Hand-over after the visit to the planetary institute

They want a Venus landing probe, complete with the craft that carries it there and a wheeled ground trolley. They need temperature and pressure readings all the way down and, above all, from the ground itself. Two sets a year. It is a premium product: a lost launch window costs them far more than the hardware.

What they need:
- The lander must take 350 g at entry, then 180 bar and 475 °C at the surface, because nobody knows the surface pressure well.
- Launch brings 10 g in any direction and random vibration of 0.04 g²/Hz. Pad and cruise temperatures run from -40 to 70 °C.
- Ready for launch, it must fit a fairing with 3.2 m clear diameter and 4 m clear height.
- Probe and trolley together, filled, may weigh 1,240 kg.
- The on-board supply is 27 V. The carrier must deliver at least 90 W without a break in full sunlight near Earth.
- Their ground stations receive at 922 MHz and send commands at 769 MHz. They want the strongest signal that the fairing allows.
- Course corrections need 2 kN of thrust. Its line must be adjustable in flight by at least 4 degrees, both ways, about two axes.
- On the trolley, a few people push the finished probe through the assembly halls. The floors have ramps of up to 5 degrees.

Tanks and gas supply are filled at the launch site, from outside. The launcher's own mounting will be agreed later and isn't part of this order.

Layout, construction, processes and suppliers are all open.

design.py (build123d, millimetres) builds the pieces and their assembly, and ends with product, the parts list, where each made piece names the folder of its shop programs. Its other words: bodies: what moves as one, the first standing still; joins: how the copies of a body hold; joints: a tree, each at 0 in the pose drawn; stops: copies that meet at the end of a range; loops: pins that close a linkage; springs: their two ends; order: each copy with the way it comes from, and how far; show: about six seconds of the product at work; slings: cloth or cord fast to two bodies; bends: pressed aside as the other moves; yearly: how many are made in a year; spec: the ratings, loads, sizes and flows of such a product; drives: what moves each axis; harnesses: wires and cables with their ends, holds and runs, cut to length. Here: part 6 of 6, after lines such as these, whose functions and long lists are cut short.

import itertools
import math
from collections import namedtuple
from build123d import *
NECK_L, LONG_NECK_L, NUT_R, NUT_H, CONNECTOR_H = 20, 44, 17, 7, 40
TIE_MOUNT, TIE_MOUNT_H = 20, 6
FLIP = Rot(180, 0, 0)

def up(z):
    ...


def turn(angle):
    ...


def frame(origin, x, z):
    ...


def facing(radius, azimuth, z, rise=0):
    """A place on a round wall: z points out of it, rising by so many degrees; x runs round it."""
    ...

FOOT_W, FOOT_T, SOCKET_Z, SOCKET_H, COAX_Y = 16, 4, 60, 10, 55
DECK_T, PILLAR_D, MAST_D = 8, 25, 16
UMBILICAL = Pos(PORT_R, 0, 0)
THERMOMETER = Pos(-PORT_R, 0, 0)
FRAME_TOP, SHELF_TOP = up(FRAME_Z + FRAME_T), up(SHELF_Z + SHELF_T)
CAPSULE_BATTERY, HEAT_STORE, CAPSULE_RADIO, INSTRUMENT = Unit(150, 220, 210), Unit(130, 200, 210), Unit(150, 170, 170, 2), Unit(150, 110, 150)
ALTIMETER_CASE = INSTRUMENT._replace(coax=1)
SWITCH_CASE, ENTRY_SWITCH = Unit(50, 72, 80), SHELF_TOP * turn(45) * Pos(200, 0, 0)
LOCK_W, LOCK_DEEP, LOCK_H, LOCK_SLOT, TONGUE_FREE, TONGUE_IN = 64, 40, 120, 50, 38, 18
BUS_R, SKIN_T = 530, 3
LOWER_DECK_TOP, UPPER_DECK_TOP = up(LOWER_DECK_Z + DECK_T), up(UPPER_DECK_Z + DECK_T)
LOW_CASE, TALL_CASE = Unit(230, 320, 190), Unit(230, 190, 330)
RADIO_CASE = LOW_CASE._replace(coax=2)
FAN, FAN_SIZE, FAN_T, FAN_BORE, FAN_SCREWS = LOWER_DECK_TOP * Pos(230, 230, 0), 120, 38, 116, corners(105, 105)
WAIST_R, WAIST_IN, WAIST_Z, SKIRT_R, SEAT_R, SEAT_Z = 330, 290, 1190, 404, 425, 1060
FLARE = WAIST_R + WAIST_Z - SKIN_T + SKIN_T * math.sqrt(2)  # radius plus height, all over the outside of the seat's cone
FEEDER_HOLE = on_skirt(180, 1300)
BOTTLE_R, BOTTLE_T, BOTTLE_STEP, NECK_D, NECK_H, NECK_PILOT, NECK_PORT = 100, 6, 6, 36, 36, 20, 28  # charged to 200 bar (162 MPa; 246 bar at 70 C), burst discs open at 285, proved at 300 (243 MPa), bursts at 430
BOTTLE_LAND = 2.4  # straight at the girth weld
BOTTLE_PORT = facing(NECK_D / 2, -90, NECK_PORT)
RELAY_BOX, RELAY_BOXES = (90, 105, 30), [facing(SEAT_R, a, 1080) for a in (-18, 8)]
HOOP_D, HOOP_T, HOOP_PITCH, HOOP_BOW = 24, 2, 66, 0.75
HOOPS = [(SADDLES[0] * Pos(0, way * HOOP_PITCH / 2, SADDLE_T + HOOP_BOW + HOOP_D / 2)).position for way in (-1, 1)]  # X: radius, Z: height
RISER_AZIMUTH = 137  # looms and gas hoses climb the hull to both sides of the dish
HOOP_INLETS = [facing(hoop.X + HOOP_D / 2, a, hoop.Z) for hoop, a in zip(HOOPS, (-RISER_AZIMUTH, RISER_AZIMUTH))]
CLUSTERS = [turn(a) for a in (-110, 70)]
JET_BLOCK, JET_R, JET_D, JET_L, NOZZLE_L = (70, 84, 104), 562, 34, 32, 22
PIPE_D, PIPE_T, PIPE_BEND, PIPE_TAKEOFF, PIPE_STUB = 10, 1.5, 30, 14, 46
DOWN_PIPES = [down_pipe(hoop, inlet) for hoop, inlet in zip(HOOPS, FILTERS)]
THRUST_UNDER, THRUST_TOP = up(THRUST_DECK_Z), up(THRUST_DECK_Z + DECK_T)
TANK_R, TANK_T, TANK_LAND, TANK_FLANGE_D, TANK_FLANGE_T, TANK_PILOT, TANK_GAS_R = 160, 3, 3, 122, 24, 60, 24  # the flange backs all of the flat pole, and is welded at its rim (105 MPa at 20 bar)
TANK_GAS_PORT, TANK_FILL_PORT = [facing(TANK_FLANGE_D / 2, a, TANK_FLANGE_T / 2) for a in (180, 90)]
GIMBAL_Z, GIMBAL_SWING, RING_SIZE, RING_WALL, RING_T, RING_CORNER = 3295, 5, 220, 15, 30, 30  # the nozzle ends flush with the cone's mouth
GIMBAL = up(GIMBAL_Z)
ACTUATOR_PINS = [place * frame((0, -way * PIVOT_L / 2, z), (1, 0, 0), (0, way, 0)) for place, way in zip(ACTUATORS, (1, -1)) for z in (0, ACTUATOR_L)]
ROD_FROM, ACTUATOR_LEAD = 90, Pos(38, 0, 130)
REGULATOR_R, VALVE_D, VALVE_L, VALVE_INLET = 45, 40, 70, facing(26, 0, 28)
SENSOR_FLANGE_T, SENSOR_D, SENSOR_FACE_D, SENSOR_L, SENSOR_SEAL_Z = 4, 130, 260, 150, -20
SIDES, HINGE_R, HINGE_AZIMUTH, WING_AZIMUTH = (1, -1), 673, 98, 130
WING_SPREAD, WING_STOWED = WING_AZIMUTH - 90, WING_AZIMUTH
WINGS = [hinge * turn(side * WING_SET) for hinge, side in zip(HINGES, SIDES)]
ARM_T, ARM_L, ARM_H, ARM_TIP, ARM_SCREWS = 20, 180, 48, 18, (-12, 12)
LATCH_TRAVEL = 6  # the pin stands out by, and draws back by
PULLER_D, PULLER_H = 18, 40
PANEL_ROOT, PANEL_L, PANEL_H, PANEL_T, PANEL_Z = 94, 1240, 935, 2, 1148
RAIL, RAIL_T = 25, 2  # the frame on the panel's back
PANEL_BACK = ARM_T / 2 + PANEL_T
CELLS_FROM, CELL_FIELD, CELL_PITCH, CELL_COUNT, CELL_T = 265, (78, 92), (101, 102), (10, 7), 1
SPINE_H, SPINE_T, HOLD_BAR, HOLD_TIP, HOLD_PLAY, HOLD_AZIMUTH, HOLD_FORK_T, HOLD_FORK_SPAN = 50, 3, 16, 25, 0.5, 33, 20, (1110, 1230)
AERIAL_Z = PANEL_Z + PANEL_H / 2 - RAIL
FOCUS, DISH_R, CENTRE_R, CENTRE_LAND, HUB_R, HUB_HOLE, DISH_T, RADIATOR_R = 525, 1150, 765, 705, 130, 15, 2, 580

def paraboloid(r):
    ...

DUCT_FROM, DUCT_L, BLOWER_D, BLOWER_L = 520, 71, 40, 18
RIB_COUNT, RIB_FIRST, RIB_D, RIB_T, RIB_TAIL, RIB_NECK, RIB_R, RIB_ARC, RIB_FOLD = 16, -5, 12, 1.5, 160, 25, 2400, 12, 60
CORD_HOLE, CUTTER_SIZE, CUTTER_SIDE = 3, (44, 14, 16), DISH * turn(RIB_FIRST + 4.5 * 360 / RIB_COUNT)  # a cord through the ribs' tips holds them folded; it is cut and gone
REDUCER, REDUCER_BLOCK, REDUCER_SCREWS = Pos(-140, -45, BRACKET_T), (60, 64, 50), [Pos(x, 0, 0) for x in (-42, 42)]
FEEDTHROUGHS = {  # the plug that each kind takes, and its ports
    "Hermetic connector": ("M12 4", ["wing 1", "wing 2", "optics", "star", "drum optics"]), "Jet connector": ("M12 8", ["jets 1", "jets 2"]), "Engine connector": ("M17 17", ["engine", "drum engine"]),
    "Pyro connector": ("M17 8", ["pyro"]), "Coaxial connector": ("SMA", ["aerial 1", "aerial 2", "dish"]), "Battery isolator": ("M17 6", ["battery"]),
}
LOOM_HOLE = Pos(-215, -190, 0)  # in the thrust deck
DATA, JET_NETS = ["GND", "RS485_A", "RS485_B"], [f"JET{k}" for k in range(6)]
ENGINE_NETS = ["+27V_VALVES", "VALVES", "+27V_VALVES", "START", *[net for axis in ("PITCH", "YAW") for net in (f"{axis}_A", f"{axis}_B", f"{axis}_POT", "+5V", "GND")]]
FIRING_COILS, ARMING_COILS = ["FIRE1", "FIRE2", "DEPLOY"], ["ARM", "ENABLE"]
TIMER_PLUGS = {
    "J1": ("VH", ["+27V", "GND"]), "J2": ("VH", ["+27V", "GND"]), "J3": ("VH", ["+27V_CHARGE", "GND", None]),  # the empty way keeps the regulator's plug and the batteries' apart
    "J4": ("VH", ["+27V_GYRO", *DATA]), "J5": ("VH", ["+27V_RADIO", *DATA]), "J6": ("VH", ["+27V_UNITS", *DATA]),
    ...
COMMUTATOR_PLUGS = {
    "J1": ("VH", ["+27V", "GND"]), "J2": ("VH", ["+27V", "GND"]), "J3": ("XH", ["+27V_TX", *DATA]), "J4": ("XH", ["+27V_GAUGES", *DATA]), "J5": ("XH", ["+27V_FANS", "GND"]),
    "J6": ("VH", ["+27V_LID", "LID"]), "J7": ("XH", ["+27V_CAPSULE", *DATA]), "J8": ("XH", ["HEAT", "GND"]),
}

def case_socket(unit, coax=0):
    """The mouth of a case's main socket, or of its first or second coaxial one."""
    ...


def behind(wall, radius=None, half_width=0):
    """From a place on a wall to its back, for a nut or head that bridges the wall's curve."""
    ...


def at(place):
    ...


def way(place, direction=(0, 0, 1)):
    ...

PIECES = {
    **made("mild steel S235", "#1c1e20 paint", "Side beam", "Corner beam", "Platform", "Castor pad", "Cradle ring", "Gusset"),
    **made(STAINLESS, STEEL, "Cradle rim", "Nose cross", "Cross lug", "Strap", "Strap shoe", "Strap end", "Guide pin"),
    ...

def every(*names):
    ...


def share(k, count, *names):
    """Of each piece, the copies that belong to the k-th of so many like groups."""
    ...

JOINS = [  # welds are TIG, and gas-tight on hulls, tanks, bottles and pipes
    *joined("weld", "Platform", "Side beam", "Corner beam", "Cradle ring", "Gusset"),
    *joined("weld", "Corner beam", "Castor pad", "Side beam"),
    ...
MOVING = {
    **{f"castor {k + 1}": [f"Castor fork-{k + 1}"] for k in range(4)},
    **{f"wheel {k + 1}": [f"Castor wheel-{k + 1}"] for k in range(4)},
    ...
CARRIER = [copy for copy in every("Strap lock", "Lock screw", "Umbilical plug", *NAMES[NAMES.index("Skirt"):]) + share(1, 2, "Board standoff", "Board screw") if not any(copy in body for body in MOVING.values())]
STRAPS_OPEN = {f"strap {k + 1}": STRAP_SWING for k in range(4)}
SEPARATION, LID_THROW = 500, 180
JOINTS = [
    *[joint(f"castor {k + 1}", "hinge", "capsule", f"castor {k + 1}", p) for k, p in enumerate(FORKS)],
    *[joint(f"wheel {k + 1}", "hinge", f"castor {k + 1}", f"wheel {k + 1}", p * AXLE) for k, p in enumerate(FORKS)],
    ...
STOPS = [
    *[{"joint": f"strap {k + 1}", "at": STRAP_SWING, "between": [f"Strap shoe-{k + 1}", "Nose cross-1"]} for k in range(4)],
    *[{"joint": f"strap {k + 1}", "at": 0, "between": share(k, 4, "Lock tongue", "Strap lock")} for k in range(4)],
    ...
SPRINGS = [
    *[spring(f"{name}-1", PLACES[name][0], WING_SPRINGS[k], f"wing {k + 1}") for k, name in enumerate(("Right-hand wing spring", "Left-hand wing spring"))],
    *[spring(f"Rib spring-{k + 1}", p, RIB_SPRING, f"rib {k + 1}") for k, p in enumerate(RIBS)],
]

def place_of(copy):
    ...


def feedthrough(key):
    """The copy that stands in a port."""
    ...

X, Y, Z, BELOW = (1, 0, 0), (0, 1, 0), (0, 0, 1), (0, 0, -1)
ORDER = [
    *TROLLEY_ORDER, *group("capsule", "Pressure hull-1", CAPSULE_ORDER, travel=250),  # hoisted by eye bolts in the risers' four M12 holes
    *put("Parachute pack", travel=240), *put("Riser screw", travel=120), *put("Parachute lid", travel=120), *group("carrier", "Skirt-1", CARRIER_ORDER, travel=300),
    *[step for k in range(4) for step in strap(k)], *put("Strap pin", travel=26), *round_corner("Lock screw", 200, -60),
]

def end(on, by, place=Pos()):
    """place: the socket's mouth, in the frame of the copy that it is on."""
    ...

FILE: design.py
def in_neck(on, by, neck=NECK_L):
    return end(on, by, behind(neck))


def port(key, outside=False):
    copy = feedthrough(key)
    by = FEEDTHROUGHS[copy.rsplit("-", 1)[0]][0]
    return end(copy, by, up(CONNECTOR_H)) if outside else in_neck(copy, by)


def later(step, items):
    """Ends or holds that are closed after another step than their harness."""
    return {key: {**item, "after": step} for key, item in items.items()}


def tie(on, place, along=(0, 0, 1)):
    return {"tie": on, "at": at(place), "along": way(place, along)}


def on_mount(on, aside=0, radius=3):
    return tie(on, place_of(on) * Pos(aside, 0, TIE_MOUNT_H + radius), Y)


def tape(on, place, along=X):
    return {"by": "tape", "on": on, "at": at(place), "along": way(place, along)}


def spot(radius, azimuth, z):
    return at(facing(radius, azimuth, z))


def wires(nets, amps, *stops):
    """A wire of each net from stop to stop. A stop is an end, or (end, its pins) if these aren't 1, 2, 3 ..."""
    pins = [[f"{stop}.{k + 1}" for k in range(len(nets))] if isinstance(stop, str) else [f"{stop[0]}.{pin}" for pin in stop[1]] for stop in stops]
    rows = []
    for k, net in enumerate(nets):
        load = 0.05 if net in (*DATA[1:], "+5V", *FIRING_COILS, *ARMING_COILS) or net.endswith("_POT") else amps
        size = f"AWG{16 if load > 5 else 20 if amps > 3 else 22} PTFE " + ("red" if net[0] == "+" else "black" if net == "GND" else ("white", "yellow", "green", "blue", "brown", "violet", "orange", "grey")[k % 8])
        rows += [[net, a[k], b[k], size, load] for a, b in zip(pins, pins[1:])]
    return rows


def multicore(rows):
    """The wires between two ends, as the cores of one cable."""
    first, last = [pin.split(".")[0] for pin in rows[0][1:3]]
    area = 0.5 if 3 < rows[0][4] <= 5 else 0.34
    areas = [1.5 if row[4] > 5 else area for row in rows]
    cores = [[net, a.split(".")[1], b.split(".")[1], size.split()[-1] + f" {own} mm2" * (own != area), load] for (net, a, b, size, load), own in zip(rows, areas)]
    paired = ", twisted pairs" * any(row[0].endswith("_A") for row in rows)
    return {"kind": f"{len(rows)}x{area} PTFE cable{paired}", "d": round(2.4 * math.sqrt(sum(areas)) + 0.6, 1), "from": first, "to": last, "cores": cores}


def harness(name, after, ends, holds, runs, cover=None, wires=(), cables=()):
    """Writes the free lengths of the cut list between the ends and holds of the runs. Four wires or more that go the same way are one cable."""
    hops = {}
    for row in wires:
        hops.setdefault(tuple(pin.split(".")[0] for pin in row[1:3]), []).append(row)
    kinds = {"wires": [row for rows in hops.values() if len(rows) < 4 for row in rows], "cables": [*cables, *[multicore(rows) for rows in hops.values() if len(rows) >= 4]]}
    conductors = {kind: items for kind, items in kinds.items() if items}
    lengths = iter(CUT_LIST.get(name, []))
    routes = [[item for k, stop in enumerate(run) for item in ([stop, next(lengths, 0)] if isinstance(stop, str) and k < len(run) - 1 else [stop])] for run in runs]
    return {"name": name, "after": after, "ends": ends, "holds": holds, "runs": [{"via": route, "cover": cover} if cover else route for route in routes], **conductors}


def line(name, after, kind, first, last, *between):
    """One cable or hose, through holds and points."""
    holds = {f"h{k}": stop for k, stop in enumerate(between) if isinstance(stop, dict)}
    route = ["a", *[f"h{k}" if isinstance(stop, dict) else stop for k, stop in enumerate(between)], "b"]
    if isinstance(kind, dict):
        return harness(name, after, {"a": first, "b": last}, holds, [route], cables=[{**kind, "from": "a", "to": "b"}])
    return harness(name, after, {"a": first, "b": last}, holds, [route], BRAID, wires(*kind, "a", "b"))


def board_wires(plugs, *branches):
    return [row for ref, amps, *stops in branches for row in wires([net for net in plugs[ref][1] if net], amps, ref, *stops)]


BRAID, WRAP, COAX, HOSE = "beige braid", "white tape", {"kind": "RG316 coax", "d": 2.5}, {"kind": "PTFE hose with steel braid, 350 bar", "d": 6}
FEED_HOSE = {"kind": "PTFE hose with steel braid, bore 8", "d": 11}  # loses 1.2 bar at 0.35 l/s
CAPILLARY = {"kind": "stainless capillary hose, 350 bar", "d": 3}
SOLAR_NETS = ["+32V_SOLAR", "GND"]


def service_loop(azimuth, radius, z):
    """Half a turn of spare lead under the crown: the cover's plugs go in while it hangs 350 above its flange."""
    return [spot(radius - 60, azimuth - 170, z - 10), *[spot(radius, azimuth - a, z) for a in (135, 95, 55)]]


def capsule_wiring():
    units = {"bat1": ("Capsule battery-1", CAPSULE_BATTERY), "bat2": ("Capsule battery-2", CAPSULE_BATTERY), "fan1": ("Heat store-1", HEAT_STORE), "fan2": ("Heat store-2", HEAT_STORE),
             "tx1": ("Capsule transmitter-1", CAPSULE_RADIO), "tx2": ("Capsule transmitter-2", CAPSULE_RADIO), "alt": ("Radio altimeter-1", INSTRUMENT), "baro": ("Barometer-1", INSTRUMENT), "entry": ("Entry switch-1", SWITCH_CASE)}
    cover = {"umb": "Umbilical socket-1", "push1": "Lid pusher-1", "heat": "Thermometer-1", "push2": "Lid pusher-2"}
    ends = {**{ref: {"board": "Commutator board-1", "ref": ref, "keyed": f"labelled {ref}"} for ref in COMMUTATOR_PLUGS}, **{key: end(on, "M12 4", case_socket(size)) for key, (on, size) in units.items()},
            **{key: in_neck(on, "M12 4", LONG_NECK_L) for key, on in cover.items()}}
    mast = FRAME_TOP * Pos(MAST_D / 2 + 5, 0, 0)
    holds = {"board": on_mount("Shelf tie mount-1", radius=5), "low": tie("Capsule mast-1", mast * up(140)), "mid": tie("Capsule mast-1", mast * up(240)), "top": tie("Capsule mast-1", mast * up(385))}
    runs = [*[[ref, "board"] for ref in COMMUTATOR_PLUGS], ["board", at(mast * Pos(30, 0, 275)), "mid"], ["mid", "low"], ["mid", "top"],
            *[["low" if k < 4 else "mid", key] for k, key in enumerate(units)], *[["top", *service_loop(90 * k, 140 + 8 * k, 965), key] for k, key in enumerate(cover)]]
    rows = board_wires(COMMUTATOR_PLUGS, ("J1", 4, "bat1"), ("J2", 4, "bat2"), ("J3", 2, "tx1", "tx2"), ("J4", 0.7, "alt", "baro"), ("J5", 0.4, "fan1", "fan2"), ("J6", 4, "entry"), ("J7", 0.1, "umb"), ("J8", 0.01, "heat"))
    rows += wires(["+27V_PUSH", "PUSH"], 4, ("entry", (3, 4)), "push1", "push2")
    radio = [[end(f"Capsule transmitter-{k}", "SMA", case_socket(CAPSULE_RADIO, n)) for n in (1, 2)] for k in (1, 2)]

    def mast_head(azimuth):
        return tie("Capsule mast-1", FRAME_TOP * turn(azimuth) * Pos(MAST_D / 2 + 2, 0, 392))

    return [harness("Capsule loom", "Shelf tie mount-1", ends, holds, runs, WRAP, wires=rows),
            line("Pressure line", "Shelf tie mount-1", CAPILLARY, end("Barometer-1", "fitting", up(INSTRUMENT.height - 4)), in_neck("Pressure inlet-1", "fitting", LONG_NECK_L), *[spot(r, a, 985) for r, a in ((200, 175), (200, 135), (180, 95), (110, 85))]),
            line("Transmitter link", "Shelf tie mount-1", COAX, radio[1][0], radio[0][1]),
            line("Capsule feeder", "Shelf tie mount-1", COAX, radio[1][1], in_neck("Capsule antenna-1", "SMA", LONG_NECK_L), mast_head(270), *service_loop(80, 130, 990)),
            line("Altimeter feeder", "Shelf tie mount-1", COAX, end("Radio altimeter-1", "SMA", case_socket(ALTIMETER_CASE, 1)), in_neck("Altimeter aerial-1", "SMA", LONG_NECK_L), mast_head(180), *service_loop(325, 140, 1000))]


def bus_wiring():
    tall = dict(zip(("gyro", "attitude", "charge", "telemetry", "science"), every("Gyro unit", "Attitude computer", "Charge regulator", "Telemetry unit", "Science unit")))
    low = dict(zip(("bat1", "bat2", "tx", "rx"), every("Buffer battery", "Transmitter", "Receiver")))
    belt = {"pyro": "c4", "wing 1": "c4", "jets 1": "c4", "engine": "c4", "wing 2": "c1", "optics": "c1", "jets 2": "c2", "battery": "c2", "star": "c2"}  # and the hold that each comes from
    upper = {**{ref: {"board": "Timer board-1", "ref": ref, "keyed": f"labelled {ref}"} for ref in TIMER_PLUGS}, **{key: end(on, "M12 power", case_socket(TALL_CASE)) for key, on in tall.items()}}
    ends = {**later("Board screw-10", upper), **{key: end(on, "M12 power", case_socket(LOW_CASE)) for key, on in low.items()}, **{key: port(key) for key in belt},
            "umb": in_neck("Umbilical plug-1", "M12 4"), "blower": end("Radiator blower-1", "lead", facing(BLOWER_D / 2, 90, -BLOWER_L / 2)), "fan": end("Fan-1", "lead", facing(FAN_SIZE / 2, 225, FAN_T / 2)),
            "head": in_neck("Star sensor-1", "M12 4", SENSOR_L), "trap": in_neck("Ion trap-1", "M12 4"), **{f"count{k}": in_neck(f"Particle counter-{k}", "M12 4", LONG_NECK_L) for k in (1, 2)}}
    mast = LOWER_DECK_TOP * Pos(MAST_D / 2 + 5, 0, 0)
    holds = {**later("Board screw-10", {**{f"m{k}": on_mount(f"Deck tie mount-{k}", radius=5) for k in (1, 2)}, "top": tie("Rack mast-1", mast * up(407))}),
             **{f"c{k}": on_mount(f"Case tie mount-{k}", radius=5) for k in range(1, 5)}, **{key: tie("Rack mast-1", mast * up(z)) for key, z in (("low", 150), ("mid", 310))}}
    head_loop = [at(UPPER_DECK_TOP * Pos(*p)) for p in ((40, 0, 300), (130, 0, 400), (250, 0, 380), (330, 0, 270))]  # the sensor is plugged in outside its mount
    trap_loop = [at(UPPER_DECK_TOP * Pos(*p)) for p in ((110, -40, 260), (220, -80, 340), (300, -140, 260), (320, -210, 120))]  # and the trap while the upper hull hangs 250 high
    runs = [*[[ref, "m1" if k < 8 else "m2"] for k, ref in enumerate(TIMER_PLUGS)], ["m1", "mid"], ["m2", "mid"], ["mid", "top"], ["mid", "low"], *[["top", key] for key in tall], *[["low", key] for key in (*low, "fan")],
            ["low", at(LOWER_DECK_TOP * UMBILICAL), "umb"], ["top", *head_loop, "head"], ["top", *trap_loop, "trap"], *[["mid", at(place_of(f"Case tie mount-{k}") * Pos(0, 170, 36)), f"c{k}"] for k in range(1, 5)],
            *[[hold, key] for key, hold in belt.items()], ["c4", spot(470, -165, 1890), "blower"], ["c3", "count1"], ["c3", "count2"]]
    rows = board_wires(TIMER_PLUGS, ("J3", 4, "charge"), ("J4", 2.8, "gyro", "head", "star"), ("J5", 4, "tx"), ("J6", 2.4, "attitude", "telemetry", "science", "rx"), ("J7", 0.15, "trap", "count1", "count2"), ("J8", 0.15, "optics"),
                       ("J9", 0.1, "umb"), ("J10", 0.55, "fan", "blower"), ("J11", 0.6, "jets 1"), ("J12", 0.6, "jets 2"), ("J13", 8, "pyro"), ("J14", 0.05, ("pyro", range(4, 9))), ("J15", 1.5, "engine"))
    for k in (1, 2):
        rows += wires([f"+27V_BAT{k}"], 10, f"bat{k}", ("battery", [2 * k - 1])) + wires(["+27V"], 10, ("battery", [2 * k]), f"J{k}") + wires(["GND"], 10, (f"J{k}", [2]), (f"bat{k}", [2]))
    rows += wires(["GND"], 10, ("bat1", [4]), ("battery", [5])) + wires(SOLAR_NETS, 4, "wing 1", "wing 2", ("charge", (3, 4)))
    rows += wires(["BAT_NTC"], 0.01, ("charge", [5]), ("bat1", [3]), ("bat2", [3]))

    def feeder(name, radio, socket, last, *between):
        return line(name, "Particle counter-2", COAX, end(radio, "SMA", case_socket(RADIO_CASE, socket)), last, *between)

    return [harness("Bus loom", "Particle counter-2", ends, holds, runs, WRAP, wires=rows),
            feeder("Inner dish feeder", "Transmitter-1", 2, port("dish"), at(LOWER_DECK_TOP * THERMOMETER)),
            feeder("Inner aerial feeder 1", "Receiver-1", 1, port("aerial 1"), spot(150, -110, 1860), on_mount("Case tie mount-4", 9, 1)),
            feeder("Inner aerial feeder 2", "Transmitter-1", 1, port("aerial 2"), spot(150, 100, 1860), on_mount("Case tie mount-1", -9, 1))]


def engine_wiring():
    optics = {"in": port("drum optics"), **{key: in_neck(f"{key.title()} sensor-1", "M12 4") for key in ("earth", "cruise", "sun")}}
    round_drum = [["in", "d1", spot(345, 122, 2620), "d2", spot(335, 57, 2620), "d3", "sun"], ["d3", "cruise"], ["d1", "earth"]]
    ends = {"in": port("drum engine"), "start": in_neck("Pressurant regulator-1", "M12 4", LONG_NECK_L),
            **{f"valve{k}": end(f"Propellant valve-{k}", "lead", up(VALVE_L)) for k in (1, 2)}, **{axis: end(f"Actuator housing-{k + 1}", "lead", ACTUATOR_LEAD) for k, axis in enumerate(("pitch", "yaw"))}}
    runs = [["in", at(THRUST_UNDER * LOOM_HOLE), "t1", at(THRUST_TOP * Pos(-110, 160, 12)), at(THRUST_TOP * Pos(0, 160, 12)), "t2"],
            ["t1", "valve1"], ["t1", "valve2"], ["t1", "start"], ["t2", at(GIMBAL * Pos(215, 125, -60)), "pitch"], ["t2", at(GIMBAL * Pos(150, 195, 20)), at(GIMBAL * Pos(115, 130, 180)), "yaw"]]

    def branch(amps, first, last, *stops):
        return wires(ENGINE_NETS[first - 1:last], amps, ("in", range(first, last + 1)), *stops)

    def regulator(azimuth, z=NECK_PORT):
        return end("Pressurant regulator-1", "fitting", facing(REGULATOR_R, azimuth, z))

    rows = branch(1.2, 1, 2, "valve1", "valve2") + branch(0.6, 3, 4, "start") + branch(1.5, 5, 9, "pitch") + branch(1.5, 10, 14, "yaw")
    hoses = [line("Charging hose", "Thrust screw-1", HOSE, regulator(225), in_neck("Pressurant valve-1", "fitting")),
             line("Relief hose", "Thrust screw-1", HOSE, regulator(45), in_neck("Vent valve-1", "fitting"), spot(250, -42, 2930), spot(300, -42, 2780), spot(250, -60, 2610))]
    for k, side in enumerate(SIDES):
        hoses += [line(f"Pressurant hose {k + 1}", "Pressurant screw-2", HOSE, end(f"Bottle neck-{6 + k}", "fitting", BOTTLE_PORT), regulator(180 * k)),
                  line(f"Tank hose {k + 1}", "Pressurant screw-2", HOSE, regulator(-90 * side, TANK_FLANGE_T / 2), end(f"Tank flange-{k + 1}", "fitting", TANK_GAS_PORT)),
                  line(f"Fuelling hose {k + 1}", "Thrust screw-1", FEED_HOSE, end(f"Tank flange-{k + 1}", "fitting", TANK_FILL_PORT), in_neck(f"Fuelling valve-{k + 1}", "fitting")),
                  line(f"Propellant hose {k + 1}", "Actuator pin-2", FEED_HOSE, end(f"Tank flange-{k + 1}", "fitting", FLIP), end(f"Propellant valve-{2 - k}", "fitting", VALVE_INLET),
                       at(GIMBAL * Pos(-70 * side, 180 * side, -170)), at(GIMBAL * Pos(-135 * side, 60 * side, -105)))]
    return [harness("Drum optics loom", "Drum tie mount-3", optics, {f"d{k}": on_mount(f"Drum tie mount-{k}") for k in (1, 2, 3)}, round_drum, "ties", wires=wires(TIMER_PLUGS["J8"][1], 0.15, *optics)),
            harness("Engine unit loom", "Thrust screw-1", ends, {f"t{k}": on_mount(f"Thrust tie mount-{k}") for k in (1, 2)}, runs, "ties", wires=rows), *hoses]


def pyro_wiring():
    def relay(copy, x):
        return end(copy, "solder", frame((x, RELAY_BOX[1] - 8, RELAY_BOX[2] / 2), X, Y))

    def waist(azimuth):
        return tape("Seat-1", facing(FLARE - WAIST_Z + 16, azimuth, WAIST_Z - 16, 45) * up(3.5))

    def groove(azimuth):
        return spot(WAIST_R + 9, azimuth, WAIST_Z)

    turns = [place_of("Bottle base-2") * facing(0, a, 2 * BOTTLE_LAND, 14 + (a - 180) / 16) * up(BOTTLE_R + 3.8) for a in range(180, 991, 30)]  # the spare length is coiled on a gas bottle
    coil = [at(p) if k % 9 else tape("Bottle cap-2", p) for k, p in enumerate(turns)]
    locks = {f"lock{k + 1}": end(f"Strap lock-{k + 1}", "solder", facing(LOCK_W / 2, -90 if k else 90, 100)) for k in range(4)}
    ring = ["in", "w24", groove(HOLD_AZIMUTH), groove(45), "w65", "w90", "w115", groove(135), "w152", groove(168), groove(192), "w205", groove(225), "w250", "w275"]
    openers = {**{f"pin{k}": end(f"Pin puller-{k}", "solder", up(PULLER_H)) for k in (1, 2)}, "cord": end("Cord cutter-1", "solder", facing(CUTTER_SIZE[0] / 2, 180, CUTTER_SIZE[2] / 2))}
    back = CUTTER_SIDE * frame((430, 0, paraboloid(430)), (2 * FOCUS, 0, 430), (430, 0, -2 * FOCUS)) * up(DISH_T + 2.5)
    holds = {**{stop: waist(int(stop[1:])) for stop in [*ring[1:], "w352"] if isinstance(stop, str)}, "dish": tape("Dish centre-1", back)}
    runs = [ring, *[list(pair) for pair in zip(("w65", "w115", "w205", "w275"), locks)], ["w152", "dish", "cord"], ["in", "w352", spot(400, -25, 1245), "pin1"], ["w24", spot(400, 29, 1245), "pin2"]]
    rows = wires(["+27V_SQUIB1", "+27V_SQUIB2", "GND"], 8, "in", *locks) + wires(["+27V_OPEN", "GND"], 4, ("in", (4, 5)), "pin2", "cord") + wires(["+27V_OPEN", "GND"], 4, ("in", (6, 7)), "pin1")
    return [line("Pyro loom", "Lock screw-8", (TIMER_PLUGS["J13"][1] + TIMER_PLUGS["J14"][1], 8), port("pyro", True), relay("Arming box-1", -10), spot(600, -97, 1800), on_mount("Hull tie mount-1", 7), spot(555, -112, 1500), *coil,
                 spot(545, -86, 1235), spot(400, -83, 1175), waist(-70), groove(-45), groove(-HOLD_AZIMUTH), waist(-22), spot(385, -17, 1240)),
            line("Arming link", "Lock screw-8", (["+27V_ARMED", "GND", *FIRING_COILS], 8), relay("Arming box-1", 25), relay("Relay box-1", -25)),
            harness("Lock loom", "Lock screw-8", {"in": relay("Relay box-1", 20), **locks, **openers}, holds, runs, BRAID, wires=rows)]


def outer_wiring(k):
    """What runs up one side of the hull and out to its wing."""
    side, n, span = SIDES[k], k + 1, WINGS[k]
    root, low, *mounts = share(k, 2, "Hull tie mount")
    shoulder = [spot(r, -side * RISER_AZIMUTH, z) for r, z in ((525, 2430), (450, 2545))]

    def riser(aside):
        return [on_mount(mounts[0], aside), on_mount(mounts[1], aside), *[at(turn(aside / 8) * Pos(*p)) for p in shoulder], on_mount(mounts[2], aside)]

    def on_wing(x, back, z):
        return span * Pos(x, -side * back, z)

    def hinge_loop(aside, number):
        return [on_mount(root, aside), spot(590, -side * 108 + aside / 8, 1520), on_mount(f"Spar tie mount-{2 * k + number}", radius=1.5)]

    cells = frame((1, -side * 2 * CELL_PITCH[1], CELL_T + 1), (0, 1, 0), (-1, 0, 0))
    outlet = facing(REDUCER_BLOCK[1] / 2, -90 * side, 30)
    looms = [
        line(f"Wing loom {n}", "@latch 2", (SOLAR_NETS, 2), port(f"wing {n}", True), end(f"Solar cells-{n}", "solder", cells), *hinge_loop(0, 1), at(on_wing(45, 15, 1352)), tape(f"Wing panel-{n}", on_wing(130, ARM_T / 2 - 3, 1352))),
        line(f"Aerial feeder {n}", "@latch 2", COAX, port(f"aerial {n}", True), in_neck(f"Aerial balun-{n}", "SMA"), *hinge_loop(-7 * side, 2), at(on_wing(60, 45, 1280)),
             tape(f"Wing stile-{2 * k + 1}", on_wing(PANEL_ROOT + RAIL / 2, PANEL_BACK + RAIL + 2, 1400), Z), *[tape(f"Wing rail-{1 + 3 * k}", on_wing(x, PANEL_BACK + RAIL / 2, AERIAL_Z - 2)) for x in (250, 450, 620)]),
        line(f"Jet loom {n}", "@latch 2", (TIMER_PLUGS[f"J{10 + n}"][1], 0.6), port(f"jets {n}", True), end(f"Jet cluster-{n}", "M12 8", up(JET_BLOCK[2] + SOCKET_H)), *riser(7 * side), spot(470, (-122, 100)[k], 2930)),
        line(f"Gas riser {n}", "@latch 2", HOSE, end(f"Gas reducer-{n}", "fitting", outlet), end(("Lower hoop-1", "Upper hoop-1")[k], "fitting", up(-HOOPS[k].Z) * HOOP_INLETS[k]),
             spot(520, -side * 115, 1200), spot(500, -side * 116, 1420), spot(545, -side * 130, 1590), on_mount(low), *riser(0), on_mount(mounts[3])),
    ]
    if side > 0:
        looms.append(line("Engine loom", "@latch 2", (ENGINE_NETS, 1.5), port("engine", True), port("drum engine", True), *riser(-8)))
    else:
        looms.append(line("Optics loom", "@latch 2", (TIMER_PLUGS["J8"][1], 0.15), port("optics", True), port("drum optics", True), *riser(8)))
    return looms


def bottle_hose(number, reducer, y, *points):
    inlet = frame((-REDUCER_BLOCK[0] / 2, y, 30), Y, (-1, 0, 0))
    return line(f"Bottle hose {number}", "Relay screw-2", HOSE, end(f"Bottle neck-{number}", "fitting", BOTTLE_PORT), end(f"Gas reducer-{reducer}", "fitting", inlet), *points)


# Free lengths, in the order of each harness's runs
CUT_LIST = {
    "Capsule loom": [115, 105, 105, 100, 95, 100, 105, 110, 125, 105, 245, 125, 150, 140, 145, 150, 125, 165, 140, 155, 575, 590, 610, 665],
    "Pressure line": [665],
    "Transmitter link": [230],
    "Capsule feeder": [145, 555],
    "Altimeter feeder": [140, 565],
    "Bus loom": [170, 165, 165, 170, 170, 175, 175, 180, 175, 165, 170, 170, 165, 170, 305, 175, 175, 100, 165, 160, 175, 195, 175, 160, 170, 205, 180, 180, 340, 315, 780, 805, 385, 385, 375, 400, 215, 180, 165, 190, 180, 165, 165, 155, 315, 680, 150, 225],
    "Inner dish feeder": [370],
    "Inner aerial feeder 1": [305, 175],
    "Inner aerial feeder 2": [345, 175],
    "Drum optics loom": [310, 410, 475, 235, 305, 325],
    "Engine unit loom": [325, 480, 275, 240, 210, 370, 620],
    "Charging hose": [355],
    "Relief hose": [775],
    "Pressurant hose 1": [130],
    "Tank hose 1": [105],
    "Fuelling hose 1": [235],
    "Propellant hose 1": [440],
    "Pressurant hose 2": [130],
    "Tank hose 2": [105],
    "Fuelling hose 2": [335],
    "Propellant hose 2": [440],
    "Pyro loom": [310, 430, 470, 395, 285, 385, 300, 190],
    "Arming link": [195],
    "Lock loom": [155, 280, 160, 160, 255, 330, 300, 160, 140, 140, 140, 260, 440, 370, 185, 240, 175],
    "Wing loom 1": [260, 375, 165, 140],
    "Aerial feeder 1": [235, 430, 245, 285, 210, 180, 270],
    "Jet loom 1": [310, 240, 495, 420],
    "Gas riser 1": [715, 385, 240, 495, 375, 180],
    "Engine loom": [260, 240, 495, 235],
    "Wing loom 2": [260, 375, 165, 140],
    "Aerial feeder 2": [235, 430, 245, 280, 210, 180, 270],
    "Jet loom 2": [780, 240, 495, 710],
    "Gas riser 2": [715, 385, 240, 495, 375, 245],
    "Optics loom": [320, 240, 495, 205],
    "Bottle hose 1": [410],
    "Bottle hose 2": [270],
    "Bottle hose 3": [270],
    "Bottle hose 4": [380],
    "Bottle hose 5": [380],
    "Star head loom": [305, 270],
    "Dish feeder": [460],
}
HARNESSES = [
    *capsule_wiring(), *bus_wiring(), *engine_wiring(), *pyro_wiring(), *outer_wiring(0), *outer_wiring(1),
    bottle_hose(1, 1, 20, spot(385, -72, 1215), spot(410, -92, 1160)), bottle_hose(2, 1, 0, spot(385, -100, 1200)), bottle_hose(3, 2, 0, spot(385, 100, 1200)),
    bottle_hose(4, 1, -20, spot(385, -120, 1260), spot(420, -109, 1160)), bottle_hose(5, 2, 20, spot(385, 120, 1260), spot(420, 109, 1160)),
    line("Star head loom", "@latch 2", (TIMER_PLUGS["J4"][1], 0.1), port("star", True), in_neck("Star head-1", "M12 4"), tape("Upper barrel-1", facing(BUS_R + 2.5, 40, 2120), Y)),
    line("Dish feeder", "Port cover screw-1", COAX, port("dish", True), in_neck("Dish feed-1", "SMA"), spot(200, 180, 1330), at(FEEDER_HOLE), spot(400, 180, 1240)),
]


def wings(angle):
    return {f"wing {k + 1}": angle for k in range(2)}


def ribs(angle):
    return {f"rib {k + 1}": angle for k in range(RIB_COUNT)}


FLOWS = [{"of": "nitrogen", "bar": 6, "in": at(inlet * up(-HOOP_D / 2)), "out": at(cluster * Pos(route[-1]) * up(hoop.Z + PIPE_D)), "bore": 4} for cluster in CLUSTERS for inlet, hoop, route in zip(HOOP_INLETS, HOOPS, DOWN_PIPES)]

product = {
    "name": "Venera 7 type Venus probe on its ground trolley",
    "yearly": 2,
    "pieces": PIECES,
    "bodies": {"capsule": [], "carrier": CARRIER, **MOVING},  # the capsule lies in its trolley, and is one body with it
    "joins": JOINS,
    "joints": JOINTS,
    "stops": STOPS,
    "loops": [{"between": bodies, "at": at(pin), "axis": way(pin)} for bodies, pin in ((["pitch rod", "gimbal ring"], ACTUATOR_PINS[1]), (["yaw rod", "chamber"], ACTUATOR_PINS[3]))],
    "slings": [[f"Mesh gore-{k + 1}", f"rib {k + 1}", f"rib {(k + 1) % RIB_COUNT + 1}"] for k in range(RIB_COUNT)],
    "bends": [[f"Mesh gore-{k + 1}", other] for k in range(RIB_COUNT) for other in ("Dish centre-1", f"Rib fork-{(k + 1) % RIB_COUNT + 1}")],  # the gores fold
    "springs": SPRINGS,
    "drives": [{"joint": axis, "by": share(k, 2, "Actuator housing", "Actuator rod"), "rated": 30, "peak": 60, "speed": 10, "brake": True} for k, axis in enumerate(("pitch", "yaw"))],  # peak: 450 N on the shorter lever, 134
    "harnesses": HARNESSES,
    "order": ORDER,
    "show": [
        {"move": {**wings(WING_STOWED), **ribs(RIB_FOLD)}, "seconds": 1.2},
        {"move": {**wings(WING_SPREAD), **ribs(0)}, "seconds": 1.5},
        {"move": {"latch 1": LATCH_TRAVEL, "latch 2": LATCH_TRAVEL, "pitch": GIMBAL_SWING, "yaw": -GIMBAL_SWING}, "seconds": 0.4},
        {"move": {"pitch": -GIMBAL_SWING, "yaw": GIMBAL_SWING, **STRAPS_OPEN}, "seconds": 0.7},
        {"move": {"separation": SEPARATION}, "seconds": 1.2},
        {"move": {"lid": LID_THROW}, "seconds": 0.7},
    ],
    "spec": {
        "grams": 1240000,  # the limit; the estimate is 1136 kg at launch and 87 kg of trolley, and it is drawn without its 36 kg of propellant and gas
        "volts": 27,
        "flows": FLOWS,
        "g2_per_hz": 0.04,  # launch, estimated
        "celsius": [-40, 70],  # launch pad and cruise, estimated; entry and the 475 C of Venus reach the capsule only
    },
}
